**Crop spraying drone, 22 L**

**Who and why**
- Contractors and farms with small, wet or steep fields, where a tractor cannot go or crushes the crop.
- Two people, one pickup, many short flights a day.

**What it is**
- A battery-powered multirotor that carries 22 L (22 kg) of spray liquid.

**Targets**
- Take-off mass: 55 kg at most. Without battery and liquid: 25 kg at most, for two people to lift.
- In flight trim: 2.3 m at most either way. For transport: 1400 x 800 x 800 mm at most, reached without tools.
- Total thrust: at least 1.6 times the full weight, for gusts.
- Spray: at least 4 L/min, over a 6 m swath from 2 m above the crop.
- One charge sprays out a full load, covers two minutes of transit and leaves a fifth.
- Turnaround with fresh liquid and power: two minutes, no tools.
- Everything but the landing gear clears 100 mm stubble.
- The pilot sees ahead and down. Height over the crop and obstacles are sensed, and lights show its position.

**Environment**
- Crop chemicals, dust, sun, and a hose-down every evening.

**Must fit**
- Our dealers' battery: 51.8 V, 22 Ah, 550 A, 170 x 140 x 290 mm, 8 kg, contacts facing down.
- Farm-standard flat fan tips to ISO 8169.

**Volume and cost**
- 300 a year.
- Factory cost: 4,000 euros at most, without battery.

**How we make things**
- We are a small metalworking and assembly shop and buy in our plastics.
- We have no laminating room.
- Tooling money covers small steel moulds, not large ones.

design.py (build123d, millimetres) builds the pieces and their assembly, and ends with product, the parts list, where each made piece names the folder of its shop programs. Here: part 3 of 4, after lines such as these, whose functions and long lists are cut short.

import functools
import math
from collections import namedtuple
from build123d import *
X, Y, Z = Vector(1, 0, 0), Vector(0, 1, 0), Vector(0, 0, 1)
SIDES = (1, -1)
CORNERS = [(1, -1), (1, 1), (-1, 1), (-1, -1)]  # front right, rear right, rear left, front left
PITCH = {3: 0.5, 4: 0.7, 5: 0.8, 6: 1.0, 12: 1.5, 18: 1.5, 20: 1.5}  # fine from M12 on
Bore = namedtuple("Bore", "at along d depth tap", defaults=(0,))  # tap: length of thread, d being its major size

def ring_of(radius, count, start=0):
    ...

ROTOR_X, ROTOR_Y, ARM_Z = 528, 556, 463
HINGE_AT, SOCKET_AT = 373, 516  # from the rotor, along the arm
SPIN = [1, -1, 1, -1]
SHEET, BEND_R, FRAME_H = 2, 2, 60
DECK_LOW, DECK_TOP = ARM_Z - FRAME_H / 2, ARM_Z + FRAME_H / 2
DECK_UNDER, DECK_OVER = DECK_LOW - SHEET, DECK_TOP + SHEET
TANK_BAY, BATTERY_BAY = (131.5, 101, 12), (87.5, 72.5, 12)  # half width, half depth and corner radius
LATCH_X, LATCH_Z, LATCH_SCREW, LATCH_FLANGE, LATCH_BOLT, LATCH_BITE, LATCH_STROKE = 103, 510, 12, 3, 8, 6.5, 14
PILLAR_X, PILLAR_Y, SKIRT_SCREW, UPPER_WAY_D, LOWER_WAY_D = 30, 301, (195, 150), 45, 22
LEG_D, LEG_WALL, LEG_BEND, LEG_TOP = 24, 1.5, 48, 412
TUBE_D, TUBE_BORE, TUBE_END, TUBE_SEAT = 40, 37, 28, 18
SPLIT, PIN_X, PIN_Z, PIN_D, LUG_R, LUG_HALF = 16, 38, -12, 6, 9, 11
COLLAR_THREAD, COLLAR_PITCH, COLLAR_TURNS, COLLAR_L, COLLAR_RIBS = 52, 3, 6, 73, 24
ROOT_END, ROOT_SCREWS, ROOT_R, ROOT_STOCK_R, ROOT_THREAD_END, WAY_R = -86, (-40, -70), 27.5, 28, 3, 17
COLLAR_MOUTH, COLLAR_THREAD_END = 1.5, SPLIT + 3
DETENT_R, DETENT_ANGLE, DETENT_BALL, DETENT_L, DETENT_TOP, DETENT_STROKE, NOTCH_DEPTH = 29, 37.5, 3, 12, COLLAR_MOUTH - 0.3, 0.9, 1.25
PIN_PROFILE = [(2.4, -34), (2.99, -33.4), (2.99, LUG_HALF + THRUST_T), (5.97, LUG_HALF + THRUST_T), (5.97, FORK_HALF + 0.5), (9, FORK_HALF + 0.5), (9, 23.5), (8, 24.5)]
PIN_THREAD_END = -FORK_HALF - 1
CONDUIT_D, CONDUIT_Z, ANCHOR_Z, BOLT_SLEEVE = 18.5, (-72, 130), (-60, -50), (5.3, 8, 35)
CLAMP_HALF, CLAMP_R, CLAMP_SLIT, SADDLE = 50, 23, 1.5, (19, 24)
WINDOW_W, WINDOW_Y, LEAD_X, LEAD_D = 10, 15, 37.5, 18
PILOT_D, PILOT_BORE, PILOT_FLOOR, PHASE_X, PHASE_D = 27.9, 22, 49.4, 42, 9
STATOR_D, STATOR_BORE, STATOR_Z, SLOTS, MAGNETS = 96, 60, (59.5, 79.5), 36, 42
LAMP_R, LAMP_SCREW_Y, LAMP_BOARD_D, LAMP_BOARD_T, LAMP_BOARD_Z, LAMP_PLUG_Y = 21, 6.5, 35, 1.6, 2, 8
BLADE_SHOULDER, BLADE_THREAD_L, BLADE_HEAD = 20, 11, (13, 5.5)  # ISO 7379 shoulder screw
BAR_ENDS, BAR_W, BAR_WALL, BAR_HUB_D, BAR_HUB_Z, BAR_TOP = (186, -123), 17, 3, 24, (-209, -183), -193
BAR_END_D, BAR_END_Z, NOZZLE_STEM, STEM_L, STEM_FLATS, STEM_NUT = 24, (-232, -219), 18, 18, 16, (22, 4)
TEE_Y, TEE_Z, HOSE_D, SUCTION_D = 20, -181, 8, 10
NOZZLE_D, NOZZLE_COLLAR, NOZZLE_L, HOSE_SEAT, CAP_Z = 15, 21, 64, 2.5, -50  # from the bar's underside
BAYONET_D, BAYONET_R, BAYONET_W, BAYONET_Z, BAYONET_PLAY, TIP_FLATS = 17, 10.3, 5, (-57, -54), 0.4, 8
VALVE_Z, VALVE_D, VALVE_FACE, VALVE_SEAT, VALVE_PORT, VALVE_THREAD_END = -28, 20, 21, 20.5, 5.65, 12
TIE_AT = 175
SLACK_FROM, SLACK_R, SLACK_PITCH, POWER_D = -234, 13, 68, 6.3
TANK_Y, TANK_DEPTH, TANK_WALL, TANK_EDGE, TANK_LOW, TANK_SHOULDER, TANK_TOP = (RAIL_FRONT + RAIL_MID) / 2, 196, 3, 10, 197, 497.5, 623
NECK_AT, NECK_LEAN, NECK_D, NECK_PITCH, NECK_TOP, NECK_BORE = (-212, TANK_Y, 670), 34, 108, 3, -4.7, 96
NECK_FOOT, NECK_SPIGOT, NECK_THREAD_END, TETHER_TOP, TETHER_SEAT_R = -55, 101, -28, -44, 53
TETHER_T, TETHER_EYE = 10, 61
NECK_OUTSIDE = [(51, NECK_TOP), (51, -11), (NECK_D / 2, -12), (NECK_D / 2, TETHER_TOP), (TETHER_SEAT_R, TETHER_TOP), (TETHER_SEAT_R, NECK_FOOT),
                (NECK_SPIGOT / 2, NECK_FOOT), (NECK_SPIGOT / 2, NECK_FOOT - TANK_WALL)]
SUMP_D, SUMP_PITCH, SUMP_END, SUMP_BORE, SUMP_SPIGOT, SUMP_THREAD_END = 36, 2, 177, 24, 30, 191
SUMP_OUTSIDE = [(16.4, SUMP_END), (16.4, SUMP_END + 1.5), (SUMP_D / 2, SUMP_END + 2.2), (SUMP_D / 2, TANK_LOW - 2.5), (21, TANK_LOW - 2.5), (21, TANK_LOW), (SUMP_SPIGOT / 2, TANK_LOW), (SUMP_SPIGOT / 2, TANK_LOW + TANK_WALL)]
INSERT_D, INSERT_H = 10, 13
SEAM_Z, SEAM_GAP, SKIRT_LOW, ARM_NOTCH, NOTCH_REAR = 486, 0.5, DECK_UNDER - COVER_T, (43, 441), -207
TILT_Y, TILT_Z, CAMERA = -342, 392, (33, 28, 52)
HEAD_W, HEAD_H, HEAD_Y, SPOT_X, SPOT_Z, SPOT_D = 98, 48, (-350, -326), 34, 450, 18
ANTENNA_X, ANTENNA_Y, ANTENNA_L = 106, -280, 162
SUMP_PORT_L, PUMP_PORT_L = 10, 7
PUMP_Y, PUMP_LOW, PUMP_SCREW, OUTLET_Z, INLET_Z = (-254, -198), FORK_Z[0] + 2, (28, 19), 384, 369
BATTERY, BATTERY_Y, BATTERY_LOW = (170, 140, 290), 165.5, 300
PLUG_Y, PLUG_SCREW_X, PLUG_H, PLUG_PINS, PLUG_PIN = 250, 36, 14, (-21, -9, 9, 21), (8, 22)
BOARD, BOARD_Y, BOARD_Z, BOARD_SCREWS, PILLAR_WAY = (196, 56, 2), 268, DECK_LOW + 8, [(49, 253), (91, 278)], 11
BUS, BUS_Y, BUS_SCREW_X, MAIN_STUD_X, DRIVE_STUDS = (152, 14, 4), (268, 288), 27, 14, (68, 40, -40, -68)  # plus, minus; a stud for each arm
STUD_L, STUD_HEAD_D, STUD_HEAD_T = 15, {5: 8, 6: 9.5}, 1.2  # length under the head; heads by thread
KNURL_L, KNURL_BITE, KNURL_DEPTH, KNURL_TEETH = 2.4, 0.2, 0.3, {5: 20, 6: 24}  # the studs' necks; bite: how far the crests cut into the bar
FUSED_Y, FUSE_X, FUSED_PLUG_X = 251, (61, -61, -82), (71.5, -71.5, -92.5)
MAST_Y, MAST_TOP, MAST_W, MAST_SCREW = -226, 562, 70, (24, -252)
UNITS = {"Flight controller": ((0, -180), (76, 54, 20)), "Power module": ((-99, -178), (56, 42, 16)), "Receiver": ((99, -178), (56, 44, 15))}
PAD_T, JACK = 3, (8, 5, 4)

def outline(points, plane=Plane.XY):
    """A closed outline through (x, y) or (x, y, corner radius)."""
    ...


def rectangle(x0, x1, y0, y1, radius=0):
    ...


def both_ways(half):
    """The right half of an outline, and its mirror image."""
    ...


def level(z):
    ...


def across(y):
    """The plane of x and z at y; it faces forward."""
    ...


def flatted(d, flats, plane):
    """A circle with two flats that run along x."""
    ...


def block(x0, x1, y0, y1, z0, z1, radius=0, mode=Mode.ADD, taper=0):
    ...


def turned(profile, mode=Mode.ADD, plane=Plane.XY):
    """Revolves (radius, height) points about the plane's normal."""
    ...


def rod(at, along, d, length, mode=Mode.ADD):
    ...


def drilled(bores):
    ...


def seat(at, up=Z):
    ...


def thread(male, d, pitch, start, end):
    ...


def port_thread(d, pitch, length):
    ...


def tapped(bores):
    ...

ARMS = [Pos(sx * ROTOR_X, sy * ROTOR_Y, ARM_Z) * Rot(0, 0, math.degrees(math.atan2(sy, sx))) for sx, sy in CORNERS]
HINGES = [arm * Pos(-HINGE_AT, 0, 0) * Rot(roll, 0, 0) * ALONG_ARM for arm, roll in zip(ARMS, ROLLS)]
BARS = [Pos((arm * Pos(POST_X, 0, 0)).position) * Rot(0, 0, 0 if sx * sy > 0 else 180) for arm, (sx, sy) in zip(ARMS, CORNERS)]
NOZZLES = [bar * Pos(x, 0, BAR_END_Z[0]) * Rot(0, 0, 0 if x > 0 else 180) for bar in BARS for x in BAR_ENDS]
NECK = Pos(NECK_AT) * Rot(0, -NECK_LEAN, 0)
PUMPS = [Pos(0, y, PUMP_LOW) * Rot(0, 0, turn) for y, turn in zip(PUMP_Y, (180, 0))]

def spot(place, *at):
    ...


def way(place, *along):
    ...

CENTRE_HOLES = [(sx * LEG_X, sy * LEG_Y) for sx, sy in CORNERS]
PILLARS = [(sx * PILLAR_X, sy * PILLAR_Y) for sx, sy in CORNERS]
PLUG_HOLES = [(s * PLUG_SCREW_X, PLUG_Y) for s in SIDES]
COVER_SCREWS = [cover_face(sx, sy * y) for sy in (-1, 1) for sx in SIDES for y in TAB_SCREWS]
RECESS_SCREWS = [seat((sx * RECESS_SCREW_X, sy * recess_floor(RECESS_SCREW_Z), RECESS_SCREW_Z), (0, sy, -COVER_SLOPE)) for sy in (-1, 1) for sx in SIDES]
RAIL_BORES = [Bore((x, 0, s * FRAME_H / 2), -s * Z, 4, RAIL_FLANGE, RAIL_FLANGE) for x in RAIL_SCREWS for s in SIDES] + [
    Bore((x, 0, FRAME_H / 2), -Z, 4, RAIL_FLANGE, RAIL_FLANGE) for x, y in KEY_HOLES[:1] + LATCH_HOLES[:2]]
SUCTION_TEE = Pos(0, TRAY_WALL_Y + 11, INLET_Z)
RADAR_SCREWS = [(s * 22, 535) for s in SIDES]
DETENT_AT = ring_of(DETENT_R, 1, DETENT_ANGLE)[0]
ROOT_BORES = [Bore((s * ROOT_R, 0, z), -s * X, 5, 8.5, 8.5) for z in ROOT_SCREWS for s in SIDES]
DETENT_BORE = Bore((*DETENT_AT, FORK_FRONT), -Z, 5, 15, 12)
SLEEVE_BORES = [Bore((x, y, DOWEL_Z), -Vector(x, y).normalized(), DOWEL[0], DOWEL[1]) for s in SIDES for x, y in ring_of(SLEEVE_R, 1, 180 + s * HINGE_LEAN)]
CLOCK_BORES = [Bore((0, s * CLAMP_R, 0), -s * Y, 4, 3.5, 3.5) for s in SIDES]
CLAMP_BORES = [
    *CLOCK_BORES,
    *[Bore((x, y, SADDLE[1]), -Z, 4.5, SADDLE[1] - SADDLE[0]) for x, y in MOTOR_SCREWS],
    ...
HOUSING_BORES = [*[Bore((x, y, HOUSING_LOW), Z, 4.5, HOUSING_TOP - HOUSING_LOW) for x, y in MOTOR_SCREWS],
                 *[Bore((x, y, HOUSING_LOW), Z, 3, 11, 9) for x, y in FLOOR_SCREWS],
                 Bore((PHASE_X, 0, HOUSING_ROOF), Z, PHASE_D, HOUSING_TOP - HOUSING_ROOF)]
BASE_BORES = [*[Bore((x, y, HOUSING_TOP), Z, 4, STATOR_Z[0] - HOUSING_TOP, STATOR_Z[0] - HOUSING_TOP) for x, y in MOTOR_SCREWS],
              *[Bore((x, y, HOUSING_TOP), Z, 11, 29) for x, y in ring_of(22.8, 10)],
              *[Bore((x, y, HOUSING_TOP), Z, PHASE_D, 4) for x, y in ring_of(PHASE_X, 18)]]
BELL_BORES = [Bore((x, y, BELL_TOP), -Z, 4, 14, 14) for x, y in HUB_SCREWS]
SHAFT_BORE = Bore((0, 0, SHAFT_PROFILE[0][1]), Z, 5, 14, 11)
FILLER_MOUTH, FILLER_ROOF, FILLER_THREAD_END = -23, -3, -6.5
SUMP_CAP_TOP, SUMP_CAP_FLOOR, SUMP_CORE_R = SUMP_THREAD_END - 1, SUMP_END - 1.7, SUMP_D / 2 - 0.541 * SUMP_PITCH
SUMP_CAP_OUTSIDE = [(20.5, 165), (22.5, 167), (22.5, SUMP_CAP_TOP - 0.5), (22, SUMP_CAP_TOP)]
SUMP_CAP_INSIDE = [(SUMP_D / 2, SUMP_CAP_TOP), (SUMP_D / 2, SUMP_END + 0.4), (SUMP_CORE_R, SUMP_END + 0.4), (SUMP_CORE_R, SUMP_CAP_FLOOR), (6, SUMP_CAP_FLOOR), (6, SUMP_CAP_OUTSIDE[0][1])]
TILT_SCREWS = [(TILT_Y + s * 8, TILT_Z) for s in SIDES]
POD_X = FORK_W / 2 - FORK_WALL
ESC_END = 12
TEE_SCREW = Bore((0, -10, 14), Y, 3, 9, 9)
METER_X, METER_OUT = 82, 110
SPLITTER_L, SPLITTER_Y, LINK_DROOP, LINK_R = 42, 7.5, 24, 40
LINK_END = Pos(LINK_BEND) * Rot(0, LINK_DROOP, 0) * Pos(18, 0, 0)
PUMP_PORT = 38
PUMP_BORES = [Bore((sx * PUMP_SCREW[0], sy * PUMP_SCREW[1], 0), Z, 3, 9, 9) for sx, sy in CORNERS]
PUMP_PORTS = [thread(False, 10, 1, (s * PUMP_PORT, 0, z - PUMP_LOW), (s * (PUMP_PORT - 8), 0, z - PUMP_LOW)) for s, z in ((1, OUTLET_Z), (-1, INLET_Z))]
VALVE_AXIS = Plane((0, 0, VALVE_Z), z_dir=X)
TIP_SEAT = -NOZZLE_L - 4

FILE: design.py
def nozzle_body():
    """The liquid passes the drip valve on its way down; its diaphragm shuts the seat when the pumps stop. Flats, bayonet lugs and the cap's slot keep the fan along the bar."""
    r, stem, spigot = NOZZLE_D / 2, NOZZLE_STEM / 2, BAYONET_D / 2
    with BuildPart() as part:
        turned([(0, STEM_L + 2.2), (6.5, STEM_L + 2.2), (6.5, STEM_L + 1.2), (5, STEM_L + 1.2), (5, STEM_L), (stem - 1, STEM_L), (stem, STEM_L - 1), (stem, 0), (NOZZLE_COLLAR / 2, 0),
                (NOZZLE_COLLAR / 2, -3), (r, -7), (r, CAP_Z + 1.5), (spigot, CAP_Z), (spigot, 0.5 - NOZZLE_L), (spigot - 0.5, -NOZZLE_L), (0, -NOZZLE_L)])
        for side in SIDES:
            block(-stem, stem, *sorted((side * STEM_FLATS / 2, side * NOZZLE_STEM)), 0, STEM_L, mode=Mode.SUBTRACT)
        extrude(flatted(2 * BAYONET_R, BAYONET_W, level(BAYONET_Z[0])), BAYONET_Z[1] - BAYONET_Z[0])
        turned([(0, 0), (r - 0.5, 0), (VALVE_D / 2, 6), (VALVE_D / 2, VALVE_FACE - 1), (VALVE_D / 2 - 1, VALVE_FACE), (0, VALVE_FACE)], plane=VALVE_AXIS)
        turned([(0, STEM_L + 3), (HOSE_D / 2, STEM_L + 3), (HOSE_D / 2, HOSE_SEAT), (3.3, HOSE_SEAT), (3.3, VALVE_Z + 3.9), (0, VALVE_Z + 3.9)], Mode.SUBTRACT)
        rod((0, 0, -NOZZLE_L), Z, 8, NOZZLE_L + VALVE_Z + 2.2, Mode.SUBTRACT)
        turned([(0, VALVE_FACE), (7.6, VALVE_FACE), (7.4, 7), (3.9, 7), (3.7, VALVE_SEAT), (2.1, VALVE_SEAT), (1.9, 0), (0, 0)], Mode.SUBTRACT, VALVE_AXIS)
        rod((0, 0, VALVE_Z + VALVE_PORT), X, 3.2, 8, Mode.SUBTRACT)
    return part.part


def nozzle_cap():
    """Goes on with a quarter turn and hangs on top of the lugs, which keep its gasket squeezed; its slot takes the flats of an ISO 8169 tip."""
    groove, floor = 2 * BAYONET_R + BAYONET_PLAY, BAYONET_Z[0] - BAYONET_PLAY
    with BuildPart() as part:
        turned([(0, CAP_Z), (12.2, CAP_Z), (11.8, -67), (9.2, -72), (8.5, -77), (0, -77)])
        loft([outline(rectangle(-w, w, -t, t, t - 0.3), level(z)) for z, w, t in ((CAP_Z, 16, 2), (-61, 15.2, 1.8), (-70, 9.5, 1.6))], ruled=True)
        rod((0, 0, TIP_SEAT), Z, BAYONET_D + 0.3, CAP_Z - TIP_SEAT, Mode.SUBTRACT)
        extrude(flatted(11.3, TIP_FLATS + 0.2, level(TIP_SEAT)), -10, mode=Mode.SUBTRACT)
        for turn in range(0, 91, 18):
            top = CAP_Z if turn == 90 else BAYONET_Z[1]
            extrude(flatted(groove, BAYONET_W + 0.2, level(floor).rotated((0, 0, turn))), top - floor, mode=Mode.SUBTRACT)
    return part.part


def drip_valve():
    """With its diaphragm lifted."""
    with BuildPart() as part:
        turned([(VALVE_D / 2, VALVE_THREAD_END + 0.5), (12, VALVE_THREAD_END + 0.5), (12, 25), (8, 28), (7.5, 37), (6, 39), (0, 39),
                (0, VALVE_FACE + 2), (6, VALVE_FACE + 2), (7.6, VALVE_FACE), (VALVE_D / 2, VALVE_FACE)])
        with BuildSketch(level(VALVE_THREAD_END + 1.5)):
            with PolarLocations(12.3, 8):
                Rectangle(3, 3)
        extrude(amount=11)
    return part.part


def spray_tip():
    """ISO 8169 flange; the V across its dome spreads the fan."""
    with BuildPart() as part:
        turned([(3, 2.4), (7.5, 2.4), (7.5, 0), (5.5, 0), (5.5, -14), (3.5, -18), (0.45, -18), (0.45, -14), (3, -11)])
        for side in SIDES:
            block(-6, 6, *sorted((side * TIP_FLATS / 2, side * 6)), -18, 0, mode=Mode.SUBTRACT)
        extrude(outline([(-1.2, -18), (1.2, -18), (0, -15)], Plane.YZ), 6, both=True, mode=Mode.SUBTRACT)
    return part.part


TIE_HOSE_Z = -(TUBE_D + HOSE_D) / 2 - 0.2


def cable_tie():
    def loop(by):
        r, small = TUBE_D / 2 + by, HOSE_D / 2 + 0.3 + by
        lean = math.acos((r - small) / -TIE_HOSE_Z)
        with BuildSketch(Plane.YZ) as sketch:
            Circle(r)
            with Locations((0, TIE_HOSE_Z)):
                Circle(small)
            add(outline(both_ways([(small * math.sin(lean), TIE_HOSE_Z - small * math.cos(lean)), (r * math.sin(lean), -r * math.cos(lean))])))
        return sketch.sketch
    with BuildPart() as part:
        extrude(loop(1), 2, both=True)
        block(-3, 3, 20, 25, -3, 3)
        extrude(loop(0), 3, both=True, mode=Mode.SUBTRACT)
    return part.part


def filler_screen():
    with BuildPart() as part:
        turned([(46, 1), (49, 1), (49, 0), (47, 0), (35, -62), (0, -62), (0, -61), (34.2, -61)])
        for turn in range(0, 180, 30):
            extrude(outline(rectangle(-6, 6, -54, -12, 2), Plane.XZ.rotated((0, 0, turn))), 50, both=True, mode=Mode.SUBTRACT)
    return part.part


def sump_strainer():
    """Its rim lies between the sump boss and the seal."""
    with BuildPart() as part:
        turned([(10.9, -0.4), (14, -0.4), (14, 0), (11.8, 0), (11, 34), (0, 34), (0, 33), (10, 33)])
        for plane in (Plane.XZ, Plane.YZ):
            extrude(outline(rectangle(-4, 4, 6, 30, 1), plane), 14, both=True, mode=Mode.SUBTRACT)
    return part.part


BATTERY_TOP = BATTERY_LOW + BATTERY[2]


def battery():
    """Two sprung latches in its flanks catch 2.5 under the upper deck; their slope takes up the play. Its contacts lie deep in bores that open downward."""
    w, d = BATTERY[0] / 2, BATTERY[1] / 2
    with BuildPart() as part:
        block(-w, w, BATTERY_Y - d, BATTERY_Y + d, BATTERY_LOW, BATTERY_TOP, 10)
        fillet(part.faces().sort_by(Axis.Z)[-1].edges(), 6)
        block(-34, 34, BATTERY_Y + d - 5, PLUG_Y + 13, DECK_OVER + PLUG_H + 1, 562, 4)
        for x in PLUG_PINS:
            turned([(0, 0), (PLUG_PIN[0] / 2 + 1.2, 0), (PLUG_PIN[0] / 2, 3), (PLUG_PIN[0] / 2, PLUG_PIN[1] + 1), (0, PLUG_PIN[1] + 1)], Mode.SUBTRACT, Plane((x, PLUG_Y, DECK_OVER + PLUG_H + 1)))
        grip = [(70, 0), (56, 27, 8), (-56, 27, 8), (-70, 0), (-56, 0), (-48, 17, 4), (48, 17, 4), (56, 0)]
        extrude(outline([(x, BATTERY_TOP + z, *r) for x, z, *r in grip], across(BATTERY_Y)), 11, both=True)
        for side in SIDES:
            block(*sorted((side * (w - 8), side * w)), BATTERY_Y - 18, BATTERY_Y + 18, DECK_TOP - 12, 570, mode=Mode.SUBTRACT)
            catch = [(w - 2, 572), (w, 572), (w, DECK_TOP + 0.35), (BATTERY_BAY[0] + 2.5, DECK_TOP - 0.65), (w - 1, DECK_TOP - 11), (w - 2, DECK_TOP - 11)]
            extrude(outline([(side * x, z) for x, z in catch], across(BATTERY_Y)), 15, both=True)
        for z in range(BATTERY_LOW + 24, BATTERY_LOW + 120, 18):
            block(-62, 62, BATTERY_Y + d - 3, BATTERY_Y + d, z, z + 8, mode=Mode.SUBTRACT)
        rod((0, BATTERY_Y + 42, BATTERY_TOP), Z, 16, 1.5)
    return part.part


def battery_socket():
    """Two floating pins for each pole; they stand upright, shed water, and are dead once the pack is out."""
    r, length = PLUG_PIN[0] / 2, PLUG_PIN[1]
    with BuildPart() as part:
        block(-PLUG_SCREW_X - 7, PLUG_SCREW_X + 7, PLUG_Y - 10, PLUG_Y + 10, DECK_OVER, DECK_OVER + 4, 4)
        block(-30, 30, PLUG_Y - 10, PLUG_Y + 10, DECK_OVER + 4, DECK_OVER + PLUG_H, 3)
        for x in PLUG_PINS:
            turned([(0, 0), (r, 0), (r, length - 3), (r - 2, length), (0, length)], plane=Plane((x, PLUG_Y, DECK_OVER + PLUG_H)))
        drilled(Bore((x, y, DECK_OVER), Z, 4.5, 4) for x, y in PLUG_HOLES)
    return part.part


def stud(d):
    """Pressed into the bar from below up to its head, whose face is z = 0: the knurl keeps it from turning, and the nut clamps lug and bar against the head."""
    r, head, teeth = d / 2, STUD_HEAD_D[d] / 2, KNURL_TEETH[d]
    crest, root = r + KNURL_BITE, r + KNURL_BITE - KNURL_DEPTH
    with BuildPart() as part:
        turned([(0, -STUD_HEAD_T), (head, -STUD_HEAD_T), (head, 0), (0, 0)])
        extrude(outline([p for tooth in zip(ring_of(crest, teeth), ring_of(root, teeth, 180 / teeth)) for p in tooth]), KNURL_L)
        turned([(0, KNURL_L), (r, KNURL_L), (r, STUD_L - 0.6), (r - 0.6, STUD_L), (0, STUD_L)])
    return part.part

def stud_row(d, grams):
    name = f"tinned press-in stud M{d} x {STUD_L}, 8.8, with flat head {STUD_HEAD_D[d]} x {STUD_HEAD_T} and knurled neck {d + 2 * KNURL_BITE} x {KNURL_L}"
    return name, "steel", "tin", grams, [thread(True, d, PITCH[d], (0, 0, KNURL_L + PITCH[d]), (0, 0, STUD_L))]


DRIVE_PALM, DRIVE_LUG_END, MAIN_PALM, MAIN_LUG_END = 1.5, Vector(19, 0, 13), 3, Vector(0, -9.5, 14)


def drive_lug():
    """Its barrel rises at 45 degrees along x."""
    with BuildPart() as part:
        block(-5, 8, -5, 5, 0, DRIVE_PALM, 3)
        extrude(outline([(7, 0), (12.5, 4), (10, 6.5), (6, DRIVE_PALM)], Plane.XZ), 2.5, both=True)
        rod(DRIVE_LUG_END, (-1, 0, -1), 7, 12)
        rod((0, 0, 0), Z, 5.3, DRIVE_PALM, Mode.SUBTRACT)
    return part.part


def main_lug():
    outer, inner = (MAIN_LUG_END.Y - s * MAIN_PALM / 2 for s in SIDES)
    with BuildPart() as part:
        extrude(outline([(7, 0), (7, MAIN_PALM), (inner, MAIN_PALM, 1), (inner, MAIN_LUG_END.Z), (outer, MAIN_LUG_END.Z), (outer, 0, 4)], Plane.YZ), 8.5, both=True)
        rod((0, 0, 0), Z, 6.4, MAIN_PALM, Mode.SUBTRACT)
    return part.part


def jacks(name):
    """The keyed sockets of a unit, z out of their mouths: seven in each end of the flight controller, five in the front of the others."""
    length, width, height = UNITS[name][1]
    if name == "Flight controller":
        return [Plane((s * length / 2, 11 * (n % 4 - 1.5), 5 + 8.5 * (n // 4)), x_dir=Y, z_dir=s * X) for s in SIDES for n in range(7)]
    return [Plane((9.6 * (n - 2), -width / 2, height / 2), x_dir=X, z_dir=-Y) for n in range(5)]


def cased_unit(name):
    length, width, height = UNITS[name][1]
    with BuildPart() as part:
        block(-length / 2, length / 2, -width / 2, width / 2, 0, height, 4)
        chamfer(part.faces().sort_by(Axis.Z)[-1].edges(), 1.5)
        for mouth in jacks(name):
            extrude(outline(rectangle(-JACK[0] / 2, JACK[0] / 2, -JACK[1] / 2, JACK[1] / 2), mouth), -JACK[2], mode=Mode.SUBTRACT)
    return part.part


def damping_pad():
    with BuildPart() as part:
        block(-34, 34, -23, 23, 0, 3, 3)
    return part.part


def satellite_compass():
    with BuildPart() as part:
        turned([(0, 0), (27, 0), (27, 14, 7), (0, 16)])
    return part.part


RADAR_BORES = [Bore((x, MAST_Y - SHEET / 2, z), -Y, 3, 8, 8) for x, z in RADAR_SCREWS]


def obstacle_radar():
    with BuildPart() as part:
        extrude(outline(rectangle(-33, 33, 508, 560, 6), across(MAST_Y - SHEET / 2)), 17)
        extrude(outline(rectangle(-28, 28, 513, 555, 4), across(MAST_Y - SHEET / 2)), 18.5)
        drilled(RADAR_BORES)
    return part.part


def terrain_radar():
    with BuildPart() as part:
        block(-40, 40, 284, PILLAR_Y + 8, SKIRT_LOW - 6, SKIRT_LOW, 5)
        block(-33, 33, 240, 292, SKIRT_LOW - 20, SKIRT_LOW, 6)
        block(-28, 28, 245, 287, SKIRT_LOW - 21.5, SKIRT_LOW - 20, 4)
        drilled(Bore((x, y, SKIRT_LOW), -Z, 4.5, 6) for x, y in PILLARS if y > 0)
    return part.part


def antenna():
    with BuildPart() as part:
        turned([(0, 9), (3, 9), (3, 0), (6, 0), (6, -14), (5.3, -16), (5, -ANTENNA_L, 4), (0, -ANTENNA_L)])
    return part.part


CAMERA_BORE = Bore((-CAMERA[0] / 2, 0, 0), X, 3, 7, 7)
POD_BORES = [Bore((POD_X, y - TILT_Y, 0), -X, 3, 7, 7) for y, z in TILT_SCREWS]


def camera():
    w, d, h = (size / 2 for size in CAMERA)
    with BuildPart() as part:
        extrude(outline(rectangle(-d, d, -h, h, 5), Plane.YZ), w, both=True)
        turned([(0, 0), (9, 0), (9, 2.5), (7, 2.5), (6.5, 1), (3, 2.2), (0, 2.4)], plane=Plane((0, -d, 7), z_dir=-Y))
        block(-12, 12, -d, 1.5 - d, -20, -9, mode=Mode.SUBTRACT)
        rod((w, 0, 0), X, 8, 12)
        drilled([CAMERA_BORE])
    return part.part


def tilt_motor():
    with BuildPart() as part:
        rod((CAMERA[0] / 2 + 0.5, 0, 0), X, 26, POD_X - CAMERA[0] / 2 - 0.5)
        rod((CAMERA[0] / 2, 0, 0), X, 8.1, 12.2, Mode.SUBTRACT)
        drilled(POD_BORES)
    return part.part


def headlight():
    with BuildPart() as part:
        turned([(0, 2), (6, 1.5), (SPOT_D / 2 + 1, 0.6), (SPOT_D / 2 + 1, 0), (SPOT_D / 2 - 0.1, 0), (SPOT_D / 2 - 0.1, -8), (7, -8), (7, -13), (0, -13)])
    return part.part


# Places of the small parts
UP, DOWN = Location(), Rot(180, 0, 0)
PINS = [hinge * Pos(PIN_X, 0, PIN_Z) * Rot(-90 if way(hinge, 0, 1, 0).Z > 0 else 90, 0, 0) for hinge in HINGES]
ROOT_SEATS = [hinge * seat(bore.at, -bore.along) for hinge in HINGES for bore in ROOT_BORES]
TURNED_ABOUT = Rot(0, 0, 180)
OUTLETS = [pump * Pos(0, 0, OUTLET_Z - PUMP_LOW) for pump in PUMPS]
INLETS = [Plane(spot(pump, -PUMP_PORT, 0, INLET_Z - PUMP_LOW), x_dir=Y, z_dir=way(pump, -1, 0, 0)).location for pump in PUMPS]
LINKS = [outlet * Pos(METER_OUT, 0, 0) for outlet in OUTLETS]
SPLITTERS = [LINKS[0] * Pos(3, 0, 0), LINKS[1] * LINK_END]
SUMP_ELBOW, SUMP_STAND, INLET_STAND = Plane((0, TANK_Y, SUMP_CAP_OUTSIDE[0][1]), x_dir=-Y, z_dir=-Z).location, 29, 13
TILT = Pos(0, TILT_Y, TILT_Z)
UNIT_PLACES = {name: Pos(*at, DECK_OVER + PAD_T * (name == "Flight controller")) for name, (at, size) in UNITS.items()}
LEG_SOCKETS = [Pos(x, y, LEG_TOP) * (UP if x > 0 else TURNED_ABOUT) for x, y in CENTRE_HOLES]
DETENTS = [hinge * Pos(*DETENT_AT, DETENT_TOP) for hinge in HINGES]
DOWELS = [hinge * seat(Vector(bore.at) + bore.along * 0.2, bore.along) for k, hinge in enumerate(HINGES) for bore in [SLEEVE_BORES[k // 2]]]
CLOCK_SEATS = [arm * seat(bore.at, -bore.along) for arm in ARMS for bore in CLOCK_BORES]
BUS_LOW = BOARD_Z + BOARD[2]
BUSES = [Pos(0, y, BUS_LOW) * turn for y, turn in zip(BUS_Y, (UP, TURNED_ABOUT))]
MAIN_LUGS = [Pos(spot(bus, MAIN_STUD_X, 0, BUS[2])) for bus in BUSES]
DRIVE_LUGS = [Pos(x, y, BUS_LOW + BUS[2]) * (UP if x > 0 else TURNED_ABOUT) for x in DRIVE_STUDS for y in BUS_Y]


def at_holes(holes, z, turn=UP):
    return [Pos(x, y, z) * turn for x, y in holes]


def on_arms(places, arms=ARMS):
    return [arm * place for arm in arms for place in places]


# Names of copies: those of one arm, and all of a kind
PER_ARM = {"Root screw": 4, "Pinch screw": 3, "Floor screw": 2, "Motor screw": 4, "Bearing inner ring": 2, "Bearing outer ring": 2, "Hub screw": 4,
           "Friction washer": 4, "Wave washer": 2, "Blade bolt": 2, "Blade bush": 2, "Blade washer": 2, "Blade nut": 2, "Pin spring": 2, "Clocking screw": 2,
           "Nozzle nut": 2, "Lamp screw": 2, "Flange screw": 2, "Post nut": 2, "Nozzle body": 2, "Drip valve": 2, "Nozzle seal": 2, "Spray tip": 2, "Nozzle cap": 2}


def of(k, *names):
    return [f"{name}-{k * PER_ARM.get(name, 1) + n + 1}" for name in names for n in range(PER_ARM.get(name, 1))]


def first(name, count, start=1):
    return [f"{name}-{n}" for n in range(start, start + count)]


def blades(k):
    return first("Blade CCW" if SPIN[k] > 0 else "Blade CW", 2, k // 2 * 2 + 1)


def put(copies, origin=None, travel=30, **more):
    step = {"put": [copies] if isinstance(copies, str) else copies, **more}
    return step if origin is None else {**step, "from": list(origin), "travel": travel}


def group(name, steps, origin, travel, **more):
    return [{"group": name, "steps": steps}, put(f"@{name}", origin, travel, **more)]


def motor_steps(k):
    inner, outer = of(k, "Bearing inner ring"), of(k, "Bearing outer ring")
    bell = [put(of(k, "Motor bell")), put(of(k, "Magnet ring"), -Z, 20), put(of(k, "Motor shaft"), Z, 50)]
    return [put(of(k, "Motor base")), put([inner[1], outer[1]], -Z, 35), put(of(k, "Bearing spacer", "Inner spacer"), -Z), put([inner[0], outer[0]], -Z, 20), put(of(k, "Stator"), Z),
            *group(f"bell {k + 1}", bell, Z, 40), put(of(k, "Shaft washer"), -Z, 10), put(of(k, "Shaft screw"), -Z, 20)]


def drive_steps(k):
    out, left = way(ARMS[k], 1, 0, 0), way(ARMS[k], 0, 1, 0)
    lamp = [put(of(k, "Lamp lens")), put(of(k, "Lamp board"), -out, 12)]
    floor = [put(of(k, "Housing floor")), put(of(k, "Lead grommet"), Z, 10)]
    return [put(of(k, "Drive housing")), put(of(k, "Speed controller", "Phase grommet"), -Z), *group(f"floor {k + 1}", floor, -Z, 10), put(of(k, "Floor screw"), -Z, 12),
            *group(f"motor {k + 1}", motor_steps(k), Z, 15), put(of(k, "Motor clamp"), -Z, 10), put(of(k, "Motor screw"), -Z, 100),
            *group(f"lamp {k + 1}", lamp, out, 12), put(of(k, "Lamp screw"), out, 14)]


def bar_steps(k):
    back, nuts = way(BARS[k], 0, 1, 0), of(k, "Post nut")
    steps = [put(of(k, "Drop post")), put(of(k, "Crossbar"), -Z), put(of(k, "Bar tee"), back, 10), put(of(k, "Tee bolt"), -back, 40), put(nuts[1], back, 12),
             put(of(k, "Nozzle body"), -Z, 25), put(of(k, "Nozzle nut"), Z, 12)]
    for n in (2 * k + 1, 2 * k + 2):
        place, cap = NOZZLES[n - 1], [put(f"Nozzle cap-{n}"), put(f"Spray tip-{n}", Z, 40), put(f"Nozzle seal-{n}", Z, 20)]
        steps += [put(f"Drip valve-{n}", way(place, 1, 0, 0), 14), *group(f"cap {n}", cap, -Z, 20, turn={"at": place.position, "axis": Z, "angle": -90})]
    return steps


def arm_steps(k):
    n, out, left, back, head = k + 1, way(ARMS[k], 1, 0, 0), way(ARMS[k], 0, 1, 0), way(BARS[k], 0, 1, 0), way(PINS[k], 0, 0, 1)
    root = [put(of(k, "Hinge root")), put(of(k, "Hinge bush"), path=[list(head * 9), list(out * 50)]), put(of(k, "Collar detent", "Detent ball"), out, 35)]
    arm = [put(of(k, "Hinge sleeve")), put(of(k, "Arm tube"), out, 70), put(of(k, "Tube dowel"), -way(DOWELS[k], 0, 0, 1), 10)]
    clocking = [put(name, way(place, 0, 0, 1), 10) for name, place in zip(of(k, "Clocking screw"), CLOCK_SEATS[2 * k:])]
    return [put(of(k, "Conduit anchor"), out, 45), *group(f"root {n}", root, out, 70), *[put(name, way(place, 0, 0, 1), 16) for name, place in zip(of(k, "Root screw"), ROOT_SEATS[4 * k:])],
            *group(f"arm {n}", arm, out, 45), put(of(k, "Thrust washer"), way(HINGES[k], 1, 0, 0), 25),
            put(of(k, "Hinge pin"), head, 60), *[put(name, -head, 16) for name in of(k, "Pin spring", "Pin washer")], put(of(k, "Pin nut"), -head, 12),
            put(of(k, "Lock collar"), out, 410), put(of(k, "Collar ring"), out, 320), *group(f"drive {n}", drive_steps(k), out, 90), *clocking, put(of(k, "Pinch screw"), left, 30),
            put(of(k, "Post flange"), -Z, 10), put(of(k, "Flange screw"), -Z, 16), *group(f"bar {n}", bar_steps(k), -Z, 45),
            put(of(k, "Post bolt"), -back, 35), put(of(k, "Post nut")[0], back, 10), put(of(k, "Hose tie"), in_place="tied")]


def propeller_steps(k):
    """Each propeller is bolted up and balanced on the bench, where a key holds the heads of its blade bolts."""
    washers, steps = of(k, "Friction washer"), [put(of(k, "Prop hub")), put(of(k, "Blade bolt"), -Z, 40)]
    steps.append(put(washers[::2], Z))
    for name, bush in zip(blades(k), of(k, "Blade bush")):
        steps += group(name.lower(), [put(bush), put(name, Z, 12)], Z, 35)
    steps += [put(washers[1::2], Z, 20), put(of(k, "Wave washer"), Z, 20), put(of(k, "Hub plate"), Z, 20), put(of(k, "Blade washer"), Z, 15), put(of(k, "Blade nut"), Z, 15)]
    return [*group(f"propeller {k + 1}", steps, Z, 10), put(of(k, "Hub screw"), Z, 40)]


def assembly_order():
    """Every screw in metal that has no lock nut is set with threadlocker."""
    upper = [put("Upper deck-1"), put(first("Deck nut", 8, 9), -Z, 6), *[put(f"Cover nut-{n + 1}", -way(place, 0, 0, 1), 6) for n, place in enumerate(COVER_SCREWS)]]
    fork = [put("Headlamp housing-1"), put(first("Headlight", 2), -Y, 20), put("Camera fork-1", -Z, 10), put(first("Headlamp screw", 2), -Z, 90),
            put(["Tilt motor-1", "Camera-1"], -Z, 70), put(first("Tilt screw", 2), X, 12), put("Camera pivot-1", -X, 35)]
    pumps = [put("Pump tray-1"), put("Suction tee-1", Y, 40), put("Tee screw-1", -Y, 14), put(first("Pump pad", 2), Z, 10),
             *[put([f"Pump-{n}", f"Pump rotor-{n}"], Z, 90) for n in (1, 2)], put(first("Pump screw", 8), -Z, 14)]
    for n, (outlet, link) in enumerate(zip(OUTLETS, ("Short hose-1", "Long hose-1")), 1):
        out = way(outlet, 1, 0, 0)
        pumps += [put(f"Inlet elbow-{n}", -out, 12), put(f"Outlet fitting-{n}", out, 12), put(f"Flow meter-{n}", out, 14), put(link, out, 12), put(f"Splitter-{n}", way(SPLITTERS[n - 1], 1, 0, 0), 12)]
    neck = way(NECK, 0, 0, 1)
    tank = [put("Tank-1"), put(first("Foot insert", 4), -Z, 20), put("Tank neck-1", neck, 10), put("Sump boss-1", -Z, 10), put(first("Tank foot", 2), -Z, 10), put(first("Foot screw", 4), -Z, 100), put("Sump strainer-1", -Z, 40),
            put("Sump seal-1", -Z, 10), put("Sump cap-1", -Z), put("Sump coupling-1", -Z, 12), put("Tether ring-1", neck, 60), put("Filler screen-1", neck, 70),
            put("Filler seal-1", neck, 10), put("Filler cap-1", neck), put("Vent valve-1", neck, 14)]
    buses = [group(f"bus {n}", [put(f"Bus bar-{n}"), put([f"Main stud-{n}", *first("Drive stud", 8)[n - 1::2]], -Z, 20)], Z, 10) for n in (1, 2)]
    board = [put("Distribution board-1"), *buses[0], *buses[1], put(first("Bus screw", 4), Z, 16), put(first("Bus nut", 4), -Z, 10)]
    cover_screws = [put(f"{name}-{n + 1}", way(place, 0, 0, 1), 12) for n, place in enumerate(COVER_SCREWS + RECESS_SCREWS) for name in ("Cover washer", "Cover screw")]
    return [
        put("Lower deck-1"), put(first("Deck nut", 8), Z, 6), put(first("Board standoff", 4), -Z, 14), put(first("Lower grommet", 3), Z, 10),
        *[put(f"Recess nut-{n + 1}", -way(place, 0, 0, 1), 6) for n, place in enumerate(RECESS_SCREWS)],
        put(first("Frame rail", 4), Z, 10), put(first("Rail screw", 14, 9), -Z, 12),
        *group("board", board, Z, 10), put(first("Board screw", 4), Z, 10), put(first("Pillar", 6), Z, 14), put(first("Pillar screw", 2, 5), -Z, 14),
        put(first("Arm socket", 4), Z, 10), *[put(of(k, "Stub tube"), way(ARMS[k], 1, 0, 0), 70) for k in range(4)],
        *[put(of(k, "Bolt sleeve"), way(ARMS[k], 1, 0, 0), 130) for k in range(4)], *group("upper deck", upper, Z, 10),
        put(first("Rail screw", 8), Z, 12), put(first("Pillar screw", 2), Z, 14), put(first("Upper grommet", 2), Z, 10), put(first("Leg socket", 4), -Z, 10),
        put(first("Socket bolt", 8) + first("Corner bolt", 8), -Z, 80), put(first("Socket nut", 16), Z, 14), put(first("Skirt", 2), -Z, 70), put(first("Skirt screw", 4), -Z, 12),
        put("Leg-1", X, 60), put("Leg-2", -X, 60), put(first("Leg bolt", 4), -Z, 115), put(first("Leg nut", 4), Z, 14), put(first("Leg screw", 8), -Z, 20),
        put("Battery cradle-1", -Z, 10), put(first("Cradle screw", 4), -Z, 12), put("Terrain radar-1", -Z, 10), *group("fork", fork, -Y, 70), put(first("Nose screw", 4), -Z, 90),
        *group("pumps", pumps, -Z, 140), put(first("Tray screw", 2), -Z, 14), put(first("Fork screw", 2), -Z, 16), put(first("Antenna", 2), -Z, 14), put(first("Antenna nut", 2), Z, 10),
        put("Damping pad-1", Z, 10), put([f"{name}-1" for name in UNITS], Z, 10),
        *group("mast", [put("Radar bracket-1"), put("Obstacle radar-1", -Y, 10), put(first("Radar screw", 2), Y, 12), put("Satellite compass-1", Z, 10)], Z, 30),
        put(first("Bracket screw", 2), Z, 12), put("Battery socket-1", Z, 10), put(first("Socket screw", 2), Z, 14),
        put("Main lug-1", path=[[0, 0, 20], [0, 8, 0], [0, 0, 40]]), put(first("Drive lug", 8) + ["Main lug-2"], Z, 60), put(first("Drive nut", 8) + first("Main nut", 2), Z, 60),
        put("Service lid-1", Z, 10), put(first("Lid screw", 2) + first("Pillar screw", 2, 3), Z, 14),
        put(first("Battery guide", 2) + first("Tank guide", 2), Z, 70), put(first("Guide screw", 9), Z, 14), put("Tank key-1", Z, 10), put(first("Key screw", 2), Z, 20),
        *[put([f"Tank latch-{n}", f"Latch bolt-{n}"], Z, 20) for n in (1, 2)], put(first("Latch screw", 4), Z, 16), put(first("Tank pad", 2), Z, 10),
        *[step for k in range(4) for step in arm_steps(k)],
        *group("tank", tank, Z, 520, aside={bolt: [0, LATCH_STROKE, 0] for bolt in first("Latch bolt", 2)}), put("Sump elbow-1", -Z, 20),
        put("Canopy-1", Z, 110), put("Tail cover-1", Z, 60), *cover_screws,
        *[step for k in range(4) for step in propeller_steps(k)], put("Battery-1", Z, 250)]


def run(d, finish, points):
    """A cable or hose from corner to corner, as (body, point); each corner is rounded to at least 3.5 diameters where there is room."""
    spots = [Vector(p) for body, p in points]
    through = [[points[0][0], list(spots[0]), list((spots[1] - spots[0]).normalized())]]
    for k in range(1, len(spots) - 1):
        before, after = spots[k] - spots[k - 1], spots[k + 1] - spots[k]
        room = min(before.length * (0.98 if k == 1 else 0.49), after.length * (0.98 if k == len(spots) - 2 else 0.49))
        reach = room if d >= HOSE_D else min(room, max(3.5 * d * math.tan(math.radians(before.get_angle(after)) / 2), 2 * d))
        through += [[points[k][0], list(spots[k] + leg.normalized() * sign * reach), list(leg.normalized())] for sign, leg in ((-1, before), (1, after))]
    return {"d": d, "finish": finish, "through": through + [[points[-1][0], list(spots[-1]), list((spots[-1] - spots[-2]).normalized())]]}


def on_frame(*points, side=1):
    return [("frame", (side * x, y, z)) for x, y, z in points]


def plugged(name, n, length):
    """The start of a lead: from the floor of a unit's socket straight out."""
    mouth = UNIT_PLACES[name] * jacks(name)[n].location
    return [("frame", spot(mouth, 0, 0, out)) for out in (-JACK[2], length)]


def from_controller(side, n, y=-216):
    """Out of one end of the flight controller, and along it to y."""
    start = plugged("Flight controller", n + 7 * (side < 0), 12 + 4 * (n % 4))
    return start + on_frame((start[1][1].X, y, start[1][1].Z))


def through_arm(k, past_bolt, in_conduit, end):
    """From the stub's mouth past its sleeved bolt, through the conduit in the fold, up the clamp and into the controller.

    The conduit is fast in the stub and slides in the arm; folding draws out 80 mm of it, which three turns beyond its end give, and opening pushes it back.
    """
    arm, steps, (y, z) = f"arm {k + 1}", 8, in_conduit
    turns = ring_of(SLACK_R, steps, math.degrees(math.atan2(z, y)))
    swells = [math.sin(math.pi / 2 * min(1, n / 6, (3 * steps - n) / 6)) for n in range(3 * steps + 1)]
    coil = [(SLACK_FROM + SLACK_PITCH * n / steps, *(a + (b - a) * swell for a, b in zip(in_conduit, turns[n % steps]))) for n, swell in enumerate(swells)]
    fixed = [(-SOCKET_AT + 20, *past_bolt), (CONDUIT_Z[0] - HINGE_AT - 14, y, z), (PIN_Z - HINGE_AT - 25, y, z)]
    moving = [(SPLIT - HINGE_AT + 10, y, z), *coil, (LEAD_X + end, y, z), (LEAD_X + end, y, 37 + end), (ESC_END, y, 37 + end)]
    return [(body, spot(ARMS[k], *p)) for body, points in (("frame", fixed), (arm, moving)) for p in points]


def conduit(k):
    """Corrugated nylon, 18.5 x 14.3: it keeps the leads off the joint's faces, and is stiff enough to push."""
    points = [("frame", CONDUIT_Z[0]), ("frame", PIN_Z - 12), (f"arm {k + 1}", PIN_Z + 12), (f"arm {k + 1}", CONDUIT_Z[1])]
    return {"d": CONDUIT_D, "finish": NYLON, "through": [[body, list(spot(HINGES[k], 0, 0, z)), list(way(HINGES[k], 0, 0, 1))] for body, z in points]}


def power_leads(k):
    (sx, sy), arm, leads = CORNERS[k], f"arm {k + 1}", []
    for n, finish in enumerate(("red rubber", "black rubber")):
        lug, y, hand = DRIVE_LUGS[2 * k + n], BUS_Y[n], sx * (2 * n - 1)
        start = [("frame", spot(lug, *(DRIVE_LUG_END + Vector(1, 0, 1) * out))) for out in (0, 16 if sy > 0 else 7)]
        if sy < 0:
            z = 444 + 7 * n
            start += on_frame((124 + 9 * n, y, 459), (124 + 9 * n, 238 - 3 * n, z), (101 + 8 * n, 214, z), (101 + 8 * n, 176, z), (144, 134, z), (144, -120, z), side=sx)
            start += [("frame", spot(ARMS[k], -560, 9 * hand, -4))]
        else:
            turn = spot(ARMS[k], -598, 9 * hand, 0)
            start += on_frame((116 + 9 * n, y, 478 - 14 * n), side=sx) + [("frame", turn)]
        leads.append(run(POWER_D, finish, start + through_arm(k, (9 * hand, -4 * (sy < 0)), (3.3 * hand, -1), 0)))
    signal = from_controller(sx, sy > 0, -222) + on_frame((74 + 4 * (sy > 0), -229, 504), (76 + 4 * (sy > 0), -229, 476), (106, -186, 474), side=sx)
    if sy > 0:
        signal += on_frame((132, -160, 476), (146, -128, 476), (146, 122, 476), side=sx)
    y = 7 * sx * sy
    leads.append(run(2.5, "white rubber", signal + [("frame", spot(ARMS[k], -558, y, 9))] + through_arm(k, (y, 9), (0, 4.5), -4.5)))
    for x, y in ring_of(1.87, 3):
        leads.append(run(3.2, "blue rubber", [(arm, spot(ARMS[k], *p)) for p in ((ESC_END, 6 * y, 41), (PHASE_X + x, y, 33 - x), (PHASE_X + x, y, STATOR_Z[0] - 2.5))]))
    lamp = ((ESC_END, -11, 31), (24, -8, 36), (LEAD_X + 5, 0, 36), (LEAD_X + 5, 0, LAMP_PLUG_Y), (CLAMP_HALF + LAMP_BOARD_Z, 0, LAMP_PLUG_Y))
    return leads + [run(2, "black rubber", [(arm, spot(ARMS[k], *p)) for p in lamp])]


def hoses(k):
    (sx, sy), arm = CORNERS[k], f"arm {k + 1}"
    split = SPLITTERS[sx > 0]
    y = SPLITTER_Y * sx * sy
    start = [("frame", spot(split, SPLITTER_L - 6, y, 0)), ("frame", spot(split, SPLITTER_L + 24, y, 0))]
    if sy > 0:
        start += on_frame((204, -140, 345 if sx > 0 else 375), (200, 120, 372), (188, 274, 358), (266, 324, 402), side=sx)
    elif sx > 0:
        start += on_frame((228, -246, 332), (282, -306, 345), (335, -363, 410))
    else:
        start += on_frame((-232, -256, 384), (-272, -342, 388))
    tee = spot(BARS[k], 0, TEE_Y, TEE_Z + 14)
    down = [(arm, spot(ARMS[k], -TIE_AT - 45, 0, TIE_HOSE_Z)), (arm, spot(ARMS[k], -TIE_AT + 60, 0, TIE_HOSE_Z))]
    down += [(arm, (sx * (ROTOR_X - 30), tee.Y - sy * 14 * (abs(tee.Y) < ROTOR_Y - 4), ARM_Z - 76)), (arm, tee + Z * 52), (arm, tee)]
    branches = []
    for end in BAR_ENDS:
        s = math.copysign(1, end)
        arch = [((14 * s, TEE_Y, TEE_Z), (s, 0, 0)), ((26 * s, TEE_Y, TEE_Z), (s, 0, 0)), ((end - 48 * s, TEE_Y / 3, TEE_Z + 12), (s, -0.15, 0)), ((end, 0, BAR_END_Z[0] + STEM_L + 3), (0, 0, -1)), ((end, 0, BAR_END_Z[0] + HOSE_SEAT), (0, 0, -1))]
        branches.append({"d": HOSE_D, "finish": HOSE, "through": [[arm, list(spot(BARS[k], *p)), list(way(BARS[k], *along).normalized())] for p, along in arch]})
    return [run(HOSE_D, HOSE, start + down), *branches]


def body_leads():
    black, tee, low = "black rubber", SUCTION_TEE.position, SUMP_ELBOW.position.Z - SUMP_STAND
    plus, minus = (spot(lug, *MAIN_LUG_END) for lug in MAIN_LUGS)
    leads = [run(4, "red rubber", on_frame((plus.X, PLUG_Y, DECK_OVER), (plus.X, PLUG_Y, 485), (plus.X, plus.Y, 469), plus)),
             run(4, black, on_frame((minus.X, PLUG_Y, DECK_OVER), (minus.X, PLUG_Y, 478), (minus.X, minus.Y, 478), minus))]
    for side, y in zip((-1, 1), PUMP_Y):
        x = FUSED_PLUG_X[0]
        leads.append(run(4, black, on_frame((x, FUSED_Y, 452), (x, FUSED_Y, 485), (100, 246, 485), (104, 170, 482), (140, 130, 468), (141, -128, 468), (128, -164, 462), (80, y, 450), (25, y, 450), side=side)))
        leads.append(run(2.5, black, from_controller(side, 4, -232) + on_frame((72, -239, 511), (72, -239, 462), (50, y + 10, 458), (23, y + 10, 458), side=side)))
        leads.append(run(2.5, black, from_controller(side, 5) + on_frame((88, -228, 513), (88, -226, 420), (METER_X, y, 408), (METER_X, y, OUTLET_Z + 10), side=side)))
    x = FUSED_PLUG_X[2]
    leads.append(run(3.5, black, plugged("Power module", 2, 31) + on_frame((-97, -230, 478), (-126, -164, 482), (-140, -128, 482), (-140, 130, 482), (-114, 170, 478), (-108, FUSED_Y, 480), (x, FUSED_Y, 474), (x, FUSED_Y, 452))))
    for side, name, n in ((-1, "Power module", 4), (1, "Receiver", 0)):
        leads.append(run(3, black, from_controller(side, 3, -212) + plugged(name, n, 12)[::-1]))
    leads.append(run(3, black, plugged("Power module", 3, 14) + on_frame((-80, -216, 526), (80, -216, 526)) + plugged("Receiver", 1, 14)[::-1]))
    leads.append(run(3, black, from_controller(1, 6, -150) + on_frame((30, -146, 540), (0, -146, 568), (0, -168, 568))))
    leads.append(run(3, black, from_controller(1, 2, -222) + on_frame((56, -236, 530), (33, -236, 530))))
    leads.append(run(3, black, from_controller(-1, 2) + on_frame((-84, -221, 505), (-84, -222, 468), (-128, -166, 468), (-148, -128, 460), (-148, 132, 460), (-116, 172, 438), (-110, 260, 437),
                                                                 (-64, 272, 437), (-64, 272, 414), (-33, 272, 414))))
    leads.append(run(3, black, plugged("Receiver", 2, 30) + on_frame((84, -230, 440), (84, -230, 412), (60, -284, 412), (28, -284, 412), (28, TILT_Y + 14, 412), (28, TILT_Y + 6, TILT_Z + 11))))
    for n, side in enumerate(SIDES):
        x = -90 + 6 * n
        leads.append(run(2.5, black, plugged("Power module", n, 24) + on_frame((x, -246, 506), (x, -246, 460), (-40, -290, 455), (0, -290, SPOT_Z + 4), (side, -330, SPOT_Z + 4), (side * (SPOT_X - 7), -338, SPOT_Z))))
    leads.append(run(2, black, plugged("Receiver", 4, 22) + on_frame((92, -246, 506), (92, -246, 470), (ANTENNA_X, ANTENNA_Y, 462), (ANTENNA_X, ANTENNA_Y, DECK_UNDER + 9))))
    leads.append(run(2, black, plugged("Receiver", 3, 22) + on_frame((82, -248, 508), (82, -248, 474), (50, -289, 470), (-70, -289, 470), (-ANTENNA_X, ANTENNA_Y, 466), (-ANTENNA_X, ANTENNA_Y, DECK_UNDER + 9))))
    leads.append(run(SUCTION_D, "clear", on_frame((0, TANK_Y - 12, low), (0, tee.Y + 10, low), (0, tee.Y + 10, 260), (0, tee.Y, 310), (0, tee.Y, tee.Z - 14))))
    for inlet in INLETS:
        mouth = spot(inlet, 16, 0, INLET_STAND)
        leads.append(run(SUCTION_D, "clear", on_frame((math.copysign(18, mouth.X), tee.Y, tee.Z), (mouth.X, tee.Y, tee.Z), tuple(mouth))))
    tether = [((TETHER_EYE, 0, -52), (0, 0, 1)), ((TETHER_EYE + 1, 0, -42), (0.4, 0, 1)), ((73, 0, -10), (0, 0, 1)), ((52, 0, 11), (-1, 0, 0)), ((10, 0, 3), (-1, 0, -0.2))]
    return leads + [{"d": 3, "finish": "#d9924a rubber", "through": [["frame", list(spot(NECK, *p)), list(way(NECK, *along).normalized())] for p, along in tether]}]


BLACK, PALE, NYLON, RED, HOSE = "#1d2024 anodised", "#b4bcc0 anodised", "#1c1f22 plastic", "#b8303a plastic", "#f1eee2 plastic"
SHEET_ALLOY, BAR_ALLOY, FILLED = "aluminium 5052-H32", "aluminium 6061-T6", "PA6-GF30"
MADE = {
    SHEET_ALLOY: {BLACK: ["Lower deck", "Upper deck", "Battery cradle", "Pump tray", "Radar bracket", "Service lid"], PALE: ["Housing floor"]},
    BAR_ALLOY: {BLACK: ["Frame rail", "Arm socket", "Leg socket", "Leg", "Stub tube", "Hinge root", "Hinge sleeve", "Prop hub", "Hub plate", "Drop post", "Tank key"],
                PALE: ["Motor clamp", "Drive housing", "Motor base", "Motor bell"], "aluminium": ["Bearing spacer", "Inner spacer"], "#5a5d5f anodised": ["Blade bush"]},
    "copper": {"tin": ["Bus bar"]},
    "stainless steel 303": {"stainless steel": ["Motor shaft"]},
    "alloy steel 42CrMo4": {"zinc steel": ["Hinge pin"]},
    FILLED: {NYLON: ["Lock collar", "Post flange", "Crossbar", "Tank foot"], "#3c3e40 plastic": ["Blade CCW", "Blade CW"]},
    "acetal (POM)": {NYLON: ["Sump cap"]},
    "PC": {"#7df0c0 plastic": ["Lamp lens"]},
    "PP": {NYLON: ["Filler cap", "Tank guide", "Battery guide"]},
    "HDPE": {"#ece9e2 plastic": ["Tank", "Tank neck", "Sump boss"]},
    "ASA": {RED: ["Canopy", "Skirt", "Tail cover"]},
    "PA12": {NYLON: ["Headlamp housing"], "#27343e plastic": ["Camera fork"]},
    "rubber EPDM": {"black rubber": ["Pump pad", "Filler seal", "Sump seal", "Tether ring", "Conduit anchor"]},
    "foam": {"black rubber": ["Tank pad"]},
    "FR4": {"green plastic": ["Distribution board", "Lamp board"]}}
THREADS = {
    "Frame rail": tapped(RAIL_BORES), "Motor clamp": tapped(CLAMP_BORES), "Drive housing": tapped(HOUSING_BORES), "Motor base": tapped(BASE_BORES),
    "Motor bell": tapped(BELL_BORES), "Motor shaft": tapped([SHAFT_BORE]),
    "Hinge pin": [thread(True, PIN_D, 1, (0, 0, PIN_PROFILE[0][1]), (0, 0, PIN_THREAD_END))],
    "Hinge root": [*tapped([*ROOT_BORES, DETENT_BORE]), thread(True, COLLAR_THREAD, COLLAR_PITCH, (0, 0, SPLIT), (0, 0, ROOT_THREAD_END))],
    "Lock collar": [thread(False, COLLAR_THREAD, COLLAR_PITCH, (0, 0, COLLAR_MOUTH), (0, 0, COLLAR_THREAD_END))],
    "Tank neck": [thread(True, NECK_D, NECK_PITCH, (0, 0, NECK_OUTSIDE[2][1]), (0, 0, NECK_THREAD_END))],
    "Sump boss": [thread(True, SUMP_D, SUMP_PITCH, (0, 0, SUMP_OUTSIDE[2][1]), (0, 0, SUMP_THREAD_END))],
    "Filler cap": [thread(False, NECK_D, NECK_PITCH, (0, 0, FILLER_MOUTH), (0, 0, FILLER_THREAD_END))],
    "Sump cap": [thread(False, SUMP_D, SUMP_PITCH, (0, 0, SUMP_CAP_TOP), (0, 0, SUMP_CAP_INSIDE[1][1])), thread(False, 12, PITCH[12], (0, 0, SUMP_CAP_OUTSIDE[0][1]), (0, 0, SUMP_CAP_FLOOR))]}
STANDARD = {
    "ISO7380 M4x8": ["Rail screw", "Cradle screw", "Bracket screw", "Skirt screw", "Lid screw"], "ISO7380 M4x10": ["Tray screw", "Pillar screw", "Guide screw"], "ISO7380 M4x16": ["Flange screw", "Key screw"],
    "ISO7380 M4x6": ["Clocking screw"], "ISO7380 M4x12": ["Socket screw", "Latch screw"], "ISO7380 M3x12": ["Bus screw"], "ISO4762 M4x16": ["Leg screw"], "ISO2338 4x6": ["Tube dowel"],
    "ISO7089 M6": ["Blade washer"],
    "ISO7380 M3x8": ["Cover screw", "Board screw", "Floor screw", "Radar screw", "Tee screw", "Tilt screw"], "ISO7380 M3x10": ["Lamp screw", "Pump screw"],
    "ISO7380 M5x10": ["Root screw", "Shaft screw"], "ISO4762 M4x75": ["Socket bolt"], "ISO4762 M4x70": ["Corner bolt"], "ISO4762 M5x110": ["Leg bolt"], "ISO4762 M4x20": ["Nose screw", "Pinch screw"],
    "ISO4762 M4x40": ["Motor screw"], "ISO4762 M4x35": ["Hub screw"], "ISO4762 M3x30": ["Post bolt"], "ISO4762 M3x35": ["Tee bolt"], "ISO4762 M5x12": ["Foot screw"],
    "TAPPING 2.9x9.5": ["Fork screw"], "TAPPING 2.9x13": ["Headlamp screw"], "ISO10511 M3": ["Post nut", "Bus nut"], "ISO10511 M4": ["Socket nut"], "ISO7040 M5": ["Leg nut", "Drive nut"],
    "ISO7040 M6": ["Pin nut", "Blade nut", "Main nut"], "ISO4035 M6": ["Antenna nut"], "CLINCH M4": ["Deck nut"], "CLINCH M3": ["Cover nut", "Recess nut"], "STANDOFF M3x10": ["Board standoff"],
    "BEARING 6001": ["Bearing inner ring", "Bearing outer ring"], "ORING 39x3": ["Collar ring"], "DIN137 M8": ["Wave washer"]}

MOTOR, PUMP, GIMBAL = "frameless outrunner motor 9620, 100 rpm/V, 52 V 120 A", "diaphragm pump with brushless motor 52 V 60 W, 5 L/min, 0.35 MPa", "FPV camera 12 V 3 W with tilt motor"
DETENT, LATCH = "spring plunger M5 x 12 with ball, 15 to 22 N", "spring latch with flange, 8 mm bolt and rest position"
BOUGHT = {  # what it is, material, finish, grams, threads
    "Arm tube": ("carbon fibre tube 40 x 37 x 383, cut and drilled to order", "carbon fibre", "#25282c plastic", 108),
    "Hinge bush": ("flanged bronze bush 6 x 12 x 9, flange 18 x 2", "bronze", "bronze", 9), "Thrust washer": ("bronze thrust washer 6.1 x 18 x 1.5", "bronze", "bronze", 3),
    "Collar detent": (DETENT, "stainless steel", "stainless steel", 1, port_thread(5, PITCH[5], DETENT_L)), "Detent ball": (DETENT, "stainless steel", "stainless steel", 0.3),
    "Tank latch": (LATCH, "aluminium", BLACK, 14), "Latch bolt": (LATCH, "stainless steel", "stainless steel", 18),
    "Bolt sleeve": ("nylon spacer 5.3 x 8 x 35", "nylon", "white plastic", 1),
    "Pin spring": ("conical spring washer DIN 6796 M6, free height 2", "spring steel", "zinc steel", 1.4),
    "Pillar": ("hexagon spacer M4 x 60", "aluminium", "aluminium", 5, [thread(False, 4, 0.7, (0, 0, 0), (0, 0, FRAME_H))]),
    "Stator": (MOTOR, "copper", "copper", 400), "Magnet ring": (MOTOR, "steel", "#191a1a paint", 175),
    "Speed controller": ("potted field-oriented speed controller 14S, 60 A, 120 A peak, reports speed and current", "epoxy", NYLON, 95),
    "Cover washer": ("EPDM sealing washer 3.2 x 7 x 1", "rubber EPDM", "black rubber", 0.1),
    "Lead grommet": ("rubber cable bush 18 x 15", "rubber EPDM", "black rubber", 0.6), "Phase grommet": ("rubber cable bush 9 x 7", "rubber EPDM", "black rubber", 0.2),
    "Upper grommet": ("open grommet 45 x 41 for 2 mm sheet", "rubber EPDM", "black rubber", 2), "Lower grommet": ("open grommet 22 x 18 for 2 mm sheet", "rubber EPDM", "black rubber", 1),
    "Pin washer": ("hardened washer 6.4 x 14 x 1.6", "steel", "zinc steel", 1.5), "Shaft washer": ("heavy washer DIN 7349 M5, 200 HV", "stainless steel", "stainless steel", 2.4),
    "Friction washer": ("acetal washer 8.4 x 24 x 1", "POM", "white plastic", 0.6),
    "Blade bolt": ("shoulder screw ISO 7379 8 x 20, M6", "stainless steel", "stainless steel", 15, [thread(True, 6, 1, (0, 0, -BLADE_SHOULDER), (0, 0, -BLADE_SHOULDER - BLADE_THREAD_L))]),
    "Bar tee": ("push-in tee 8 mm with mounting lug", "POM", NYLON, 9), "Hose tie": ("cable tie 4 x 200", "nylon", "#f4f2ea plastic", 1),
    "Drip valve": ("diaphragm check valve cap, opens at 0.07 MPa", "POM", NYLON, 9, [thread(False, VALVE_D, PITCH[VALVE_D], (0, 0, VALVE_THREAD_END + 0.5), (0, 0, VALVE_FACE))]),
    "Nozzle body": ("bayonet nozzle holder with flatted M18 stem and 8 mm push-in inlet, 2 MPa", FILLED, NYLON, 17,
                    [thread(True, d, PITCH[d], *ends) for d, *ends in ((NOZZLE_STEM, (0, 0, STEM_L), (0, 0, 8)), (VALVE_D, (VALVE_FACE, 0, VALVE_Z), (VALVE_THREAD_END, 0, VALVE_Z)))]),
    "Nozzle nut": ("thin nylon nut M18 x 1.5", "nylon", NYLON, 1, [thread(False, NOZZLE_STEM, PITCH[NOZZLE_STEM], (0, 0, 0), (0, 0, STEM_NUT[1]))]),
    "Nozzle cap": ("quarter-turn bayonet cap, slotted for ISO 8169 tips", "POM", "#e6c018 plastic", 8),
    "Nozzle seal": ("FKM nozzle seat gasket 15 x 8 x 2", "rubber FKM", "black rubber", 0.4),
    "Spray tip": ("ceramic flat fan tip 110-015, ISO 8169", "ceramic", "#d2561e plastic", 2),
    "Pump": (PUMP, "nylon", "#27343e plastic", 328, tapped(PUMP_BORES) + PUMP_PORTS), "Pump rotor": (PUMP, "steel", "blackened steel", 60),
    "Suction tee": ("push-in tee 10 mm with mounting lug", "POM", NYLON, 14, tapped([TEE_SCREW])),
    "Inlet elbow": ("push-in swivel elbow 10 mm, M10 x 1 with O-ring", "POM", NYLON, 14, port_thread(10, 1, PUMP_PORT_L)),
    "Sump coupling": ("self-closing dry-break coupling, 7 mm bore, M12 x 1.5 with O-ring, FKM seals", "stainless steel", "stainless steel", 28, port_thread(12, PITCH[12], SUMP_PORT_L)),
    "Sump elbow": ("self-closing dry-break elbow nipple with O-ring, for 10 mm hose", "stainless steel", "stainless steel", 26),
    "Outlet fitting": ("push-in connector 8 mm, M10 x 1 with O-ring", "brass", "brass", 14, port_thread(10, 1, PUMP_PORT_L)),
    "Flow meter": ("turbine flow meter 5 V, 0.3 to 6 L/min", "POM", NYLON, 24), "Splitter": ("push-in Y splitter 8 mm", "POM", NYLON, 10),
    "Short hose": ("PU hose 8 x 5.5", "TPU", HOSE, 1), "Long hose": ("PU hose 8 x 5.5, 48 long", "TPU", HOSE, 2),
    "Foot insert": ("blind knurled heat-set insert M5, 10 x 13", "stainless steel", "stainless steel", 6, [thread(False, 5, 0.8, (0, 0, 0), (0, 0, INSERT_H - 1.5))]),
    "Vent valve": ("FKM duckbill valve for a 6 mm hole", "rubber FKM", "black rubber", 0.4),
    "Filler screen": ("basket filter 94 mm, 30 mesh", "PP", "dark grey plastic", 25), "Sump strainer": ("suction strainer 24 mm, 50 mesh", "stainless steel", "stainless steel", 8),
    "Battery": ("smart lithium battery 14S 51.8 V 22 Ah 25C with protection, thermistor, switch and latches", "PC", "#34383c plastic", 8000),
    "Battery socket": ("anti-spark power connector 300 A, 500 A for 30 s, with floating pins and two 50 mm2 braids", "PA6", "#e0a010 plastic", 95),
    "Drive stud": stud_row(5, 2.4), "Main stud": stud_row(6, 3.5),  # their nuts take 2.5 and 4.5 N m over the running torque
    "Drive lug": ("tinned crimp lug 10 mm2, M5, 45 degrees", "copper", "tin", 4), "Main lug": ("tinned braid lug 50 mm2, M6, 90 degrees", "copper", "tin", 12),
    "Flight controller": ("flight controller 5 V 4 W with inertial sensors and barometer, IP67", "aluminium", "#34383c paint", 95),
    "Power module": ("power module 52 V to 12 V 4 A and 5 V 3 A, IP67", "aluminium", "#34383c paint", 50),
    "Receiver": ("radio and video link 12 V 4 W", "aluminium", "#34383c paint", 60), "Damping pad": ("self-adhesive damping foam 68 x 46 x 3", "foam", "dark grey rubber", 2),
    "Satellite compass": ("satellite receiver with compass 5 V 1 W", "ABS", "white plastic", 40),
    "Obstacle radar": ("obstacle radar 24 GHz 12 V 2 W", "ABS", "dark grey plastic", 85, tapped(RADAR_BORES)), "Terrain radar": ("terrain radar 24 GHz 12 V 2 W", "ABS", NYLON, 90),
    "Antenna": ("rod antenna 2.4 GHz with bulkhead stud", "TPE", NYLON, 16, [thread(True, 6, 1, (0, 0, 0), (0, 0, 9))]),
    "Camera": (GIMBAL, "ABS", "#111416 plastic", 45, tapped([CAMERA_BORE])), "Tilt motor": (GIMBAL, "aluminium", BLACK, 30, tapped(POD_BORES)),
    "Camera pivot": ("shoulder screw 4 x 7, M3", "stainless steel", "stainless steel", 2, [thread(True, 3, 0.5, (0, 0, -7), (0, 0, -13))]),
    "Headlight": ("sealed LED spot 12 V 3 W, 120 degrees", "aluminium", "#e8e6da plastic", 8)}
